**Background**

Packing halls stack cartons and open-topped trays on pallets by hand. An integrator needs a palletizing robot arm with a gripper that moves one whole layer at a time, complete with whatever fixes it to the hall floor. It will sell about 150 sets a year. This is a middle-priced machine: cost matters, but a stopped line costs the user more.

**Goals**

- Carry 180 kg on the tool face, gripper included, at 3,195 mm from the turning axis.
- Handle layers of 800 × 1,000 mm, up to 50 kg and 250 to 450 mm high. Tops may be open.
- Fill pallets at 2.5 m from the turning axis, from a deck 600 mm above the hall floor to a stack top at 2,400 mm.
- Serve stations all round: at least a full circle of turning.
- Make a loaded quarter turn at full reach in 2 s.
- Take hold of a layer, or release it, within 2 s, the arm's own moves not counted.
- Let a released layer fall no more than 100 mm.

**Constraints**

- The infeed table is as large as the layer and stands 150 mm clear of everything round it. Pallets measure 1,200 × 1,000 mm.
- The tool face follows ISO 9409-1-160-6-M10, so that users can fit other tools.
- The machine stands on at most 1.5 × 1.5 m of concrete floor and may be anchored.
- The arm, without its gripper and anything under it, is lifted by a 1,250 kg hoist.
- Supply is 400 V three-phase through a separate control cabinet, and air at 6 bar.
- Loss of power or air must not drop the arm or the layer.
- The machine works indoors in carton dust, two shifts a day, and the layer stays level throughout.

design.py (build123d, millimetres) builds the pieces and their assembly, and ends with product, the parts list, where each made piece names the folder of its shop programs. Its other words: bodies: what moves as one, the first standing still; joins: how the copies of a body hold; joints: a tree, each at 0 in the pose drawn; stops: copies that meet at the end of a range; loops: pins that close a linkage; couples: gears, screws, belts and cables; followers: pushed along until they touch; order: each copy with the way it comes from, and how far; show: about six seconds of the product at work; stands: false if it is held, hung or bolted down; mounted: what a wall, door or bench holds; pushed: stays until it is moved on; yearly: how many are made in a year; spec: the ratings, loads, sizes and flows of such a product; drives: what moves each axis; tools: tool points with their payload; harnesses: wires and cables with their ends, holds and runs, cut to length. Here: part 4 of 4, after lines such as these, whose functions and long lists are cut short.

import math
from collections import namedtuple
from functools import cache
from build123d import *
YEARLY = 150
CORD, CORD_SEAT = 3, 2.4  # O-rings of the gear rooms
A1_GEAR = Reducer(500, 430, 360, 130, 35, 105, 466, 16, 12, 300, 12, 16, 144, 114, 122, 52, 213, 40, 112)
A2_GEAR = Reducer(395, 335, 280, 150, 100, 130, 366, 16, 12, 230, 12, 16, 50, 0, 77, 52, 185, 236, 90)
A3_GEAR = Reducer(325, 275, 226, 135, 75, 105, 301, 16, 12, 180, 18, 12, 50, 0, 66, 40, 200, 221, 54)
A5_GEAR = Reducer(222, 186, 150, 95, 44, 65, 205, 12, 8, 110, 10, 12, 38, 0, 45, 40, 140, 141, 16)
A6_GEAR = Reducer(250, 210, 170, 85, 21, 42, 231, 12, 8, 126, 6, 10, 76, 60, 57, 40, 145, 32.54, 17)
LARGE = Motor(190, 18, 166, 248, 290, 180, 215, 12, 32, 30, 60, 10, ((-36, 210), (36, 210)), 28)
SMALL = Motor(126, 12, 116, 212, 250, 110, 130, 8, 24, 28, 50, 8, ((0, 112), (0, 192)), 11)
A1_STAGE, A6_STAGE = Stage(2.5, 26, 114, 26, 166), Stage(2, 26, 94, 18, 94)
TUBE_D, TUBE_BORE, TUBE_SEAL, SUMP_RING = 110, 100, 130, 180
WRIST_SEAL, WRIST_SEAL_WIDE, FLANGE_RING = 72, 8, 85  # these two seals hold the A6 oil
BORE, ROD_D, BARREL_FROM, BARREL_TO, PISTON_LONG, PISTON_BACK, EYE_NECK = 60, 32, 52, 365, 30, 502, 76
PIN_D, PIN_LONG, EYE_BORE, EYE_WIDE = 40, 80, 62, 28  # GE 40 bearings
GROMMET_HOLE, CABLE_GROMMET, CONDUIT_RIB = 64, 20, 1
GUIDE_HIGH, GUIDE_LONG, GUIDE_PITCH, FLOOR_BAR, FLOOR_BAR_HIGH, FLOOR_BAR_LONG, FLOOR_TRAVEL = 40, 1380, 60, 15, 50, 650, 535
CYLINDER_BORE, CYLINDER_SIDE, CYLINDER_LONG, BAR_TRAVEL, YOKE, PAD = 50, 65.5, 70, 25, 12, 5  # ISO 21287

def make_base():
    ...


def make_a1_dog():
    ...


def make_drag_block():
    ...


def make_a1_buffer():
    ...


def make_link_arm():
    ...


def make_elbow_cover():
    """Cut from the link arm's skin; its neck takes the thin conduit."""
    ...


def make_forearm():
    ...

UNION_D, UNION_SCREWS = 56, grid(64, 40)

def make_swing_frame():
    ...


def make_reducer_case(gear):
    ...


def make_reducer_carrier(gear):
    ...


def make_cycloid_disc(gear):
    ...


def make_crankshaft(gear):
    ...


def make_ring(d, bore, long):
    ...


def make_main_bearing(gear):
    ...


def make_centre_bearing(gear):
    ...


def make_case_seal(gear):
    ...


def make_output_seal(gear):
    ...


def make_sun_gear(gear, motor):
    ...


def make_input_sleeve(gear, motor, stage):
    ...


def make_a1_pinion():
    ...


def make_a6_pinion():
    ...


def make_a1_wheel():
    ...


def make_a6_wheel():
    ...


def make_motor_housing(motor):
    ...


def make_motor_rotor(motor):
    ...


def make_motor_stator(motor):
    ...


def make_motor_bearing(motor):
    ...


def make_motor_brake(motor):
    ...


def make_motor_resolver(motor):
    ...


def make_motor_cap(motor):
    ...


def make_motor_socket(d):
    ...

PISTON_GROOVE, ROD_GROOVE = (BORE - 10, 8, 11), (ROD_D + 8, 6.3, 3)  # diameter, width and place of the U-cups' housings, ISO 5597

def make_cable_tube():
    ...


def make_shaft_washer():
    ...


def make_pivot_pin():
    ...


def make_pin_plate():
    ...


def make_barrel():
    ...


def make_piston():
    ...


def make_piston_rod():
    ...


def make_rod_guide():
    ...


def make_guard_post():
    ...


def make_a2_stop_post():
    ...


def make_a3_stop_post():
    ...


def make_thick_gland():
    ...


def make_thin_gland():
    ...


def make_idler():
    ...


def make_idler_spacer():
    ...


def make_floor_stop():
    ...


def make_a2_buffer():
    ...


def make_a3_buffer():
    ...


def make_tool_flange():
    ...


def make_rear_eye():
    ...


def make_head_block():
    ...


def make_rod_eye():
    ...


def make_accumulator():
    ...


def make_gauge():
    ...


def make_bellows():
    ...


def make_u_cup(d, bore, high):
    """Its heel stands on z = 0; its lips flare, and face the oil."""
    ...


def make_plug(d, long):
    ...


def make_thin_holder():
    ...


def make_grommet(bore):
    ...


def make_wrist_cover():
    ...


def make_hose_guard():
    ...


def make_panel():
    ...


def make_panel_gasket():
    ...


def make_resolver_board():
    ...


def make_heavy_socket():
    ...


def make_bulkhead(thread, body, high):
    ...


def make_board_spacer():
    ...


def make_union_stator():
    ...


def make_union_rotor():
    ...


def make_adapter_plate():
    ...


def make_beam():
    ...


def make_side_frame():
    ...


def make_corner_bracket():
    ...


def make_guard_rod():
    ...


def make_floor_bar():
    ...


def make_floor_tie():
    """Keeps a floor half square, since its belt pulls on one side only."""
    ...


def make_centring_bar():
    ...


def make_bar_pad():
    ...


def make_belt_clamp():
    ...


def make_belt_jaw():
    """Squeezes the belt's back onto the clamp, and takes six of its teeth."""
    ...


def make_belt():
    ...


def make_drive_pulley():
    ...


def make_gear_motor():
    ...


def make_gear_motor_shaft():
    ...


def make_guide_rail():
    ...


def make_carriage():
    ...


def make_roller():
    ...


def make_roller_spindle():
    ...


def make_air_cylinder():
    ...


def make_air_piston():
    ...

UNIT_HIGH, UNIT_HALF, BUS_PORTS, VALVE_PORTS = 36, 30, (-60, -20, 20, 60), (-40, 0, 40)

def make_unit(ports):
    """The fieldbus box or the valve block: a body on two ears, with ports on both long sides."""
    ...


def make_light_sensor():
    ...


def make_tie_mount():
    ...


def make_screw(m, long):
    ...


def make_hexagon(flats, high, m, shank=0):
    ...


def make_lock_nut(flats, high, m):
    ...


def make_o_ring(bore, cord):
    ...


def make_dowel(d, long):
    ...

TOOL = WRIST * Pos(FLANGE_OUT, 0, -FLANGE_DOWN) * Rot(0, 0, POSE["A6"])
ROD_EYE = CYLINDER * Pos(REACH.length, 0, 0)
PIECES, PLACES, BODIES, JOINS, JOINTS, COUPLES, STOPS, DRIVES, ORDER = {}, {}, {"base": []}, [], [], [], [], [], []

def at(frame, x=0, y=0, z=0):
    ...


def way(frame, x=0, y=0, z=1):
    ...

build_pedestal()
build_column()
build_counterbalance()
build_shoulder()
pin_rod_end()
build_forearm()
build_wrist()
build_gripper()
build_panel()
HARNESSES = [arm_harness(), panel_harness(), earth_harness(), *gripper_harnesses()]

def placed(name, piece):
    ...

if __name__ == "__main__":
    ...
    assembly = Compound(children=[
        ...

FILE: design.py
        *placed("A1 main bearing", make_main_bearing(A1_GEAR)),  # A1 main bearing
        *placed("A1 output seal", make_output_seal(A1_GEAR)),  # A1 output seal
        *placed("A1 case seal", make_case_seal(A1_GEAR)),  # A1 case seal
        *placed("A1 centre bearing", make_centre_bearing(A1_GEAR)),  # A1 centre bearing
        *placed("A1 sun gear", make_input_sleeve(A1_GEAR, LARGE, A1_STAGE)),  # A1 sun gear
        *placed("A1 wheel", make_a1_wheel()),  # A1 wheel
        *placed("Screw M6x20", make_screw(6, 20)),  # Screw M6x20
        *placed("A1 dog", make_a1_dog()),  # A1 dog
        *placed("Screw M12x100", make_screw(12, 100)),  # Screw M12x100
        *placed("Screw M12x90", make_screw(12, 90)),  # Screw M12x90
        *placed("Base", make_base()),  # Base
        *placed("Earth screw", make_screw(6, 12)),  # Earth screw
        *placed("Sump seal", make_o_ring(SUMP_RING, CORD)),  # Sump seal
        *placed("A1 buffer", make_a1_buffer()),  # A1 buffer
        *placed("Drag block", make_drag_block()),  # Drag block
        *placed("Screw M16x60", make_screw(16, 60)),  # Screw M16x60
        *placed("Cable tube", make_cable_tube()),  # Cable tube
        *placed("Foot washer", make_ring(44, 25, 4)),  # Foot washer
        *placed("Foot bolt", make_hexagon(36, 15, 24, 55)),  # Foot bolt
        *placed("Large motor housing", make_motor_housing(LARGE)),  # Large motor housing
        *placed("Large motor rotor", make_motor_rotor(LARGE)),  # Large motor rotor
        *placed("Large motor stator", make_motor_stator(LARGE)),  # Large motor stator
        *placed("Large motor bearing", make_motor_bearing(LARGE)),  # Large motor bearing
        *placed("Large motor brake", make_motor_brake(LARGE)),  # Large motor brake
        *placed("Large motor resolver", make_motor_resolver(LARGE)),  # Large motor resolver
        *placed("Large motor cap", make_motor_cap(LARGE)),  # Large motor cap
        *placed("A1 pinion", make_a1_pinion()),  # A1 pinion
        *placed("Shaft washer", make_shaft_washer()),  # Shaft washer
        *placed("Screw M8x20", make_screw(8, 20)),  # Screw M8x20
        *placed("Power socket", make_motor_socket(26)),  # Power socket
        *placed("Resolver socket", make_motor_socket(20)),  # Resolver socket
        *placed("Large motor seal", make_o_ring(LARGE.pilot - 2 * CORD, CORD)),  # Large motor seal
        *placed("Screw M12x35", make_screw(12, 35)),  # Screw M12x35
        *placed("A2 reducer case", make_reducer_case(A2_GEAR)),  # A2 reducer case
        *placed("A2 carrier", make_reducer_carrier(A2_GEAR)),  # A2 carrier
        *placed("A2 cycloid disc", make_cycloid_disc(A2_GEAR)),  # A2 cycloid disc
        *placed("A2 crankshaft", make_crankshaft(A2_GEAR)),  # A2 crankshaft
        *placed("A2 main bearing", make_main_bearing(A2_GEAR)),  # A2 main bearing
        *placed("A2 output seal", make_output_seal(A2_GEAR)),  # A2 output seal
        *placed("A2 case seal", make_case_seal(A2_GEAR)),  # A2 case seal
        *placed("A2 sun gear", make_sun_gear(A2_GEAR, LARGE)),  # A2 sun gear
        *placed("Screw M12x50", make_screw(12, 50)),  # Screw M12x50
        *placed("Rear eye", make_rear_eye()),  # Rear eye
        *placed("Barrel", make_barrel()),  # Barrel
        *placed("Head block", make_head_block()),  # Head block
        *placed("Pivot bearing outer", make_ring(EYE_BORE, 48.04, EYE_WIDE - 6)),  # Pivot bearing outer
        *placed("Pivot bearing inner", make_ring(48, PIN_D, EYE_WIDE)),  # Pivot bearing inner
        *placed("Piston rod", make_piston_rod()),  # Piston rod
        *placed("Piston", make_piston()),  # Piston
        *placed("Piston seal", make_u_cup(BORE, PISTON_GROOVE[0], 7.5)),  # Piston seal
        *placed("Guide seal 90 Shore", make_o_ring(54, 3.5)),  # Guide seal 90 Shore
        *placed("Rod guide", make_rod_guide()),  # Rod guide
        *placed("Rod seal", make_u_cup(ROD_GROOVE[0], ROD_D, 5.7)),  # Rod seal
        *placed("Screw M8x30", make_screw(8, 30)),  # Screw M8x30
        *placed("Bellows", make_bellows()),  # Bellows
        *placed("Bellows clip", make_ring(57.4, 56, 8)),  # Bellows clip
        *placed("Rod eye", make_rod_eye()),  # Rod eye
        *placed("Accumulator", make_accumulator()),  # Accumulator
        *placed("Pressure gauge", make_gauge()),  # Pressure gauge
        *placed("Filling valve", make_plug(10, 8)),  # Filling valve
        *placed("Pivot pin", make_pivot_pin()),  # Pivot pin
        *placed("Screw M12x110", make_screw(12, 110)),  # Screw M12x110
        *placed("Link arm", make_link_arm()),  # Link arm
        *placed("A2 stop post", make_a2_stop_post()),  # A2 stop post
        *placed("A2 buffer", make_a2_buffer()),  # A2 buffer
        *placed("Screw M24x220", make_screw(24, 220)),  # Screw M24x220
        *placed("A3 stop post", make_a3_stop_post()),  # A3 stop post
        *placed("A3 buffer", make_a3_buffer()),  # A3 buffer
        *placed("Screw M16x80", make_screw(16, 80)),  # Screw M16x80
        *placed("Edge grommet", make_grommet(52)),  # Edge grommet
        *placed("Screw M8x25", make_screw(8, 25)),  # Screw M8x25
        *placed("Pin plate", make_pin_plate()),  # Pin plate
        *placed("Forearm", make_forearm()),  # Forearm
        *placed("A3 reducer case", make_reducer_case(A3_GEAR)),  # A3 reducer case
        *placed("A3 carrier", make_reducer_carrier(A3_GEAR)),  # A3 carrier
        *placed("A3 cycloid disc", make_cycloid_disc(A3_GEAR)),  # A3 cycloid disc
        *placed("A3 crankshaft", make_crankshaft(A3_GEAR)),  # A3 crankshaft
        *placed("A3 main bearing", make_main_bearing(A3_GEAR)),  # A3 main bearing
        *placed("A3 output seal", make_output_seal(A3_GEAR)),  # A3 output seal
        *placed("A3 case seal", make_case_seal(A3_GEAR)),  # A3 case seal
        *placed("A3 sun gear", make_sun_gear(A3_GEAR, LARGE)),  # A3 sun gear
        *placed("A5 reducer case", make_reducer_case(A5_GEAR)),  # A5 reducer case
        *placed("A5 carrier", make_reducer_carrier(A5_GEAR)),  # A5 carrier
        *placed("A5 cycloid disc", make_cycloid_disc(A5_GEAR)),  # A5 cycloid disc
        *placed("A5 crankshaft", make_crankshaft(A5_GEAR)),  # A5 crankshaft
        *placed("A5 main bearing", make_main_bearing(A5_GEAR)),  # A5 main bearing
        *placed("A5 output seal", make_output_seal(A5_GEAR)),  # A5 output seal
        *placed("A5 case seal", make_case_seal(A5_GEAR)),  # A5 case seal
        *placed("A5 sun gear", make_sun_gear(A5_GEAR, SMALL)),  # A5 sun gear
        *placed("Screw M8x35", make_screw(8, 35)),  # Screw M8x35
        *placed("Thin gland", make_thin_gland()),  # Thin gland
        *placed("Screw M6x16", make_screw(6, 16)),  # Screw M6x16
        *placed("Thick gland", make_thick_gland()),  # Thick gland
        *placed("Cable grommet", make_grommet(CABLE_GROMMET)),  # Cable grommet
        *placed("Elbow cover", make_elbow_cover()),  # Elbow cover
        *placed("Screw M5x20", make_screw(5, 20)),  # Screw M5x20
        *placed("Swing frame", make_swing_frame()),  # Swing frame
        *placed("A6 reducer case", make_reducer_case(A6_GEAR)),  # A6 reducer case
        *placed("A6 carrier", make_reducer_carrier(A6_GEAR)),  # A6 carrier
        *placed("A6 cycloid disc", make_cycloid_disc(A6_GEAR)),  # A6 cycloid disc
        *placed("A6 crankshaft", make_crankshaft(A6_GEAR)),  # A6 crankshaft
        *placed("A6 main bearing", make_main_bearing(A6_GEAR)),  # A6 main bearing
        *placed("A6 output seal", make_output_seal(A6_GEAR)),  # A6 output seal
        *placed("A6 case seal", make_case_seal(A6_GEAR)),  # A6 case seal
        *placed("A6 centre bearing", make_centre_bearing(A6_GEAR)),  # A6 centre bearing
        *placed("A6 sun gear", make_input_sleeve(A6_GEAR, SMALL, A6_STAGE)),  # A6 sun gear
        *placed("A6 wheel", make_a6_wheel()),  # A6 wheel
        *placed("Wrist seal", make_ring(WRIST_SEAL, UNION_D - 0.1, WRIST_SEAL_WIDE)),  # Wrist seal
        *placed("Flange seal", make_o_ring(FLANGE_RING, CORD)),  # Flange seal
        *placed("Tool flange", make_tool_flange()),  # Tool flange
        *placed("Screw M10x30", make_screw(10, 30)),  # Screw M10x30
        *placed("Flange dowel", make_dowel(10, 24)),  # Flange dowel
        *placed("Screw M12x40", make_screw(12, 40)),  # Screw M12x40
        *placed("Wrist cover", make_wrist_cover()),  # Wrist cover
        *placed("Thin holder", make_thin_holder()),  # Thin holder
        *placed("Union stator", make_union_stator()),  # Union stator
        *placed("Union seal", make_o_ring(UNION_D - 2 * CORD_SEAT, CORD)),  # Union seal
        *placed("Union rotor", make_union_rotor()),  # Union rotor
        *placed("Guard post", make_guard_post()),  # Guard post
        *placed("Hose guard", make_hose_guard()),  # Hose guard
        *placed("Screw M10x110", make_screw(10, 110)),  # Screw M10x110
        *placed("Small motor housing", make_motor_housing(SMALL)),  # Small motor housing
        *placed("Small motor rotor", make_motor_rotor(SMALL)),  # Small motor rotor
        *placed("Small motor stator", make_motor_stator(SMALL)),  # Small motor stator
        *placed("Small motor bearing", make_motor_bearing(SMALL)),  # Small motor bearing
        *placed("Small motor brake", make_motor_brake(SMALL)),  # Small motor brake
        *placed("Small motor resolver", make_motor_resolver(SMALL)),  # Small motor resolver
        *placed("Small motor cap", make_motor_cap(SMALL)),  # Small motor cap
        *placed("Small motor seal", make_o_ring(SMALL.pilot - 2 * CORD, CORD)),  # Small motor seal
        *placed("A6 pinion", make_a6_pinion()),  # A6 pinion
        *placed("Side frame", make_side_frame()),  # Side frame
        *placed("Guide rail", make_guide_rail()),  # Guide rail
        *placed("Carriage", make_carriage()),  # Carriage
        *placed("Floor stop", make_floor_stop()),  # Floor stop
        *placed("Screw M6x30", make_screw(6, 30)),  # Screw M6x30
        *placed("Floor motor", make_gear_motor()),  # Floor motor
        *placed("Floor motor shaft", make_gear_motor_shaft()),  # Floor motor shaft
        *placed("Screw M5x16", make_screw(5, 16)),  # Screw M5x16
        *placed("Drive pulley", make_drive_pulley()),  # Drive pulley
        *placed("Idler spacer", make_idler_spacer()),  # Idler spacer
        *placed("Idler", make_idler()),  # Idler
        *placed("Idler bearing outer", make_ring(32, 19.06, 10)),  # Idler bearing outer
        *placed("Idler bearing inner", make_ring(19, 12, 10)),  # Idler bearing inner
        *placed("Washer M12", make_ring(24, 13, 2.5)),  # Washer M12
        *placed("Nut M12", make_lock_nut(18, 10.8, 12)),  # Nut M12
        *placed("Belt", make_belt()),  # Belt
        *placed("Air cylinder", make_air_cylinder()),  # Air cylinder
        *placed("Air piston", make_air_piston()),  # Air piston
        *placed("Centring bar", make_centring_bar()),  # Centring bar
        *placed("Bar pad", make_bar_pad()),  # Bar pad
        *placed("Floor bar", make_floor_bar()),  # Floor bar
        *placed("Belt clamp", make_belt_clamp()),  # Belt clamp
        *placed("Belt jaw", make_belt_jaw()),  # Belt jaw
        *placed("Screw M6x35", make_screw(6, 35)),  # Screw M6x35
        *placed("Beam", make_beam()),  # Beam
        *placed("Corner bracket", make_corner_bracket()),  # Corner bracket
        *placed("Guard rod", make_guard_rod()),  # Guard rod
        *placed("Roller spindle", make_roller_spindle()),  # Roller spindle
        *placed("Roller", make_roller()),  # Roller
        *placed("Floor tie", make_floor_tie()),  # Floor tie
        *placed("Light sensor", make_light_sensor()),  # Light sensor
        *placed("Screw M4x25", make_screw(4, 25)),  # Screw M4x25
        *placed("Tie mount", make_tie_mount()),  # Tie mount
        *placed("Screw M4x8", make_screw(4, 8)),  # Screw M4x8
        *placed("Adapter plate", make_adapter_plate()),  # Adapter plate

        *placed("Fieldbus box", make_unit(BUS_PORTS)),  # Fieldbus box
        *placed("Valve block", make_unit(VALVE_PORTS)),  # Valve block
        *placed("Screw M10x40", make_screw(10, 40)),  # Screw M10x40
        *placed("Nut M10", make_lock_nut(16, 8.4, 10)),  # Nut M10
        *placed("Panel", make_panel()),  # Panel
        *placed("Heavy socket", make_heavy_socket()),  # Heavy socket
        *placed("Screw M4x10", make_screw(4, 10)),  # Screw M4x10
        *placed("Data socket", make_bulkhead(20, 23, 24)),  # Data socket
        *placed("Lock nut M20", make_hexagon(24, 5, 20)),  # Lock nut M20
        *placed("Air inlet", make_bulkhead(16, 20, 36)),  # Air inlet
        *placed("Lock nut M16", make_hexagon(20, 5, 16)),  # Lock nut M16
        *placed("Earth nut", make_hexagon(10, 5.2, 6)),  # Earth nut
        *placed("Board spacer", make_board_spacer()),  # Board spacer
        *placed("Resolver board", make_resolver_board()),  # Resolver board
        *placed("Screw M3x6", make_screw(3, 6)),  # Screw M3x6
        *placed("Panel gasket", make_panel_gasket()),  # Panel gasket
    ])


def level(a1, a2, a3, a6):
    """A move in which A5 keeps the flange level."""
    return {"A1": a1, "A2": a2, "A3": a3, "A5": -a2 - a3, "A6": a6}


product = {
    "name": "Five-axis palletizing robot with layer gripper and pedestal",
    "yearly": YEARLY,
    "pieces": PIECES,
    "bodies": BODIES,
    "joins": JOINS,
    "joints": JOINTS,
    "stops": STOPS,
    "loops": [{"between": ["rod", "link arm"], "at": at(ROD_EYE), "axis": way(ROD_EYE, 0, 1, 0)}],
    "couples": COUPLES,
    "followers": [{"joint": "drag block", "between": ["Drag block-1", "A1 dog-1"], "pushed": True}],
    "drives": DRIVES,
    "tools": [{"on": "Tool flange-1", "at": at(TOOL), "payload_kg": 180}],  # the arm's rating: it includes the 120 kg gripper and doesn't come on top of it
    "harnesses": HARNESSES,
    "order": ORDER,
    "show": [{"move": level(74, 22, 20, 16), "seconds": 1.8},
             {"move": {"rear floor": FLOOR_TRAVEL, "front floor": FLOOR_TRAVEL}, "seconds": 1.4},
             {"move": {"centring bar 1": -BAR_TRAVEL, "centring bar 2": -BAR_TRAVEL}, "seconds": 0.3},
             {"move": level(74, 10, -5, 16), "seconds": 0.8},
             {"move": level(-55, 15, -8, 55), "seconds": 1.6},
             {"move": level(-55, 20, 8, 55), "seconds": 0.7},
             {"move": {"centring bar 1": -10, "centring bar 2": -10}, "seconds": 0.3},
             {"move": level(-55, 19, 4, 55), "seconds": 0.5},
             {"move": {"rear floor": 0, "front floor": 0}, "seconds": 1.4},
             {"move": level(0, 0, 0, 0), "seconds": 1.2}],
    "stands": False,
    "mounted": ["Floor plate-1"],
    "spec": {"grams": 1075000 + 930000 + 120000,
             "mates": [["Tool flange-1", "PCD 160"]],
             "loads": [{"in": "Barrel-1", "bar": 210}]},
}
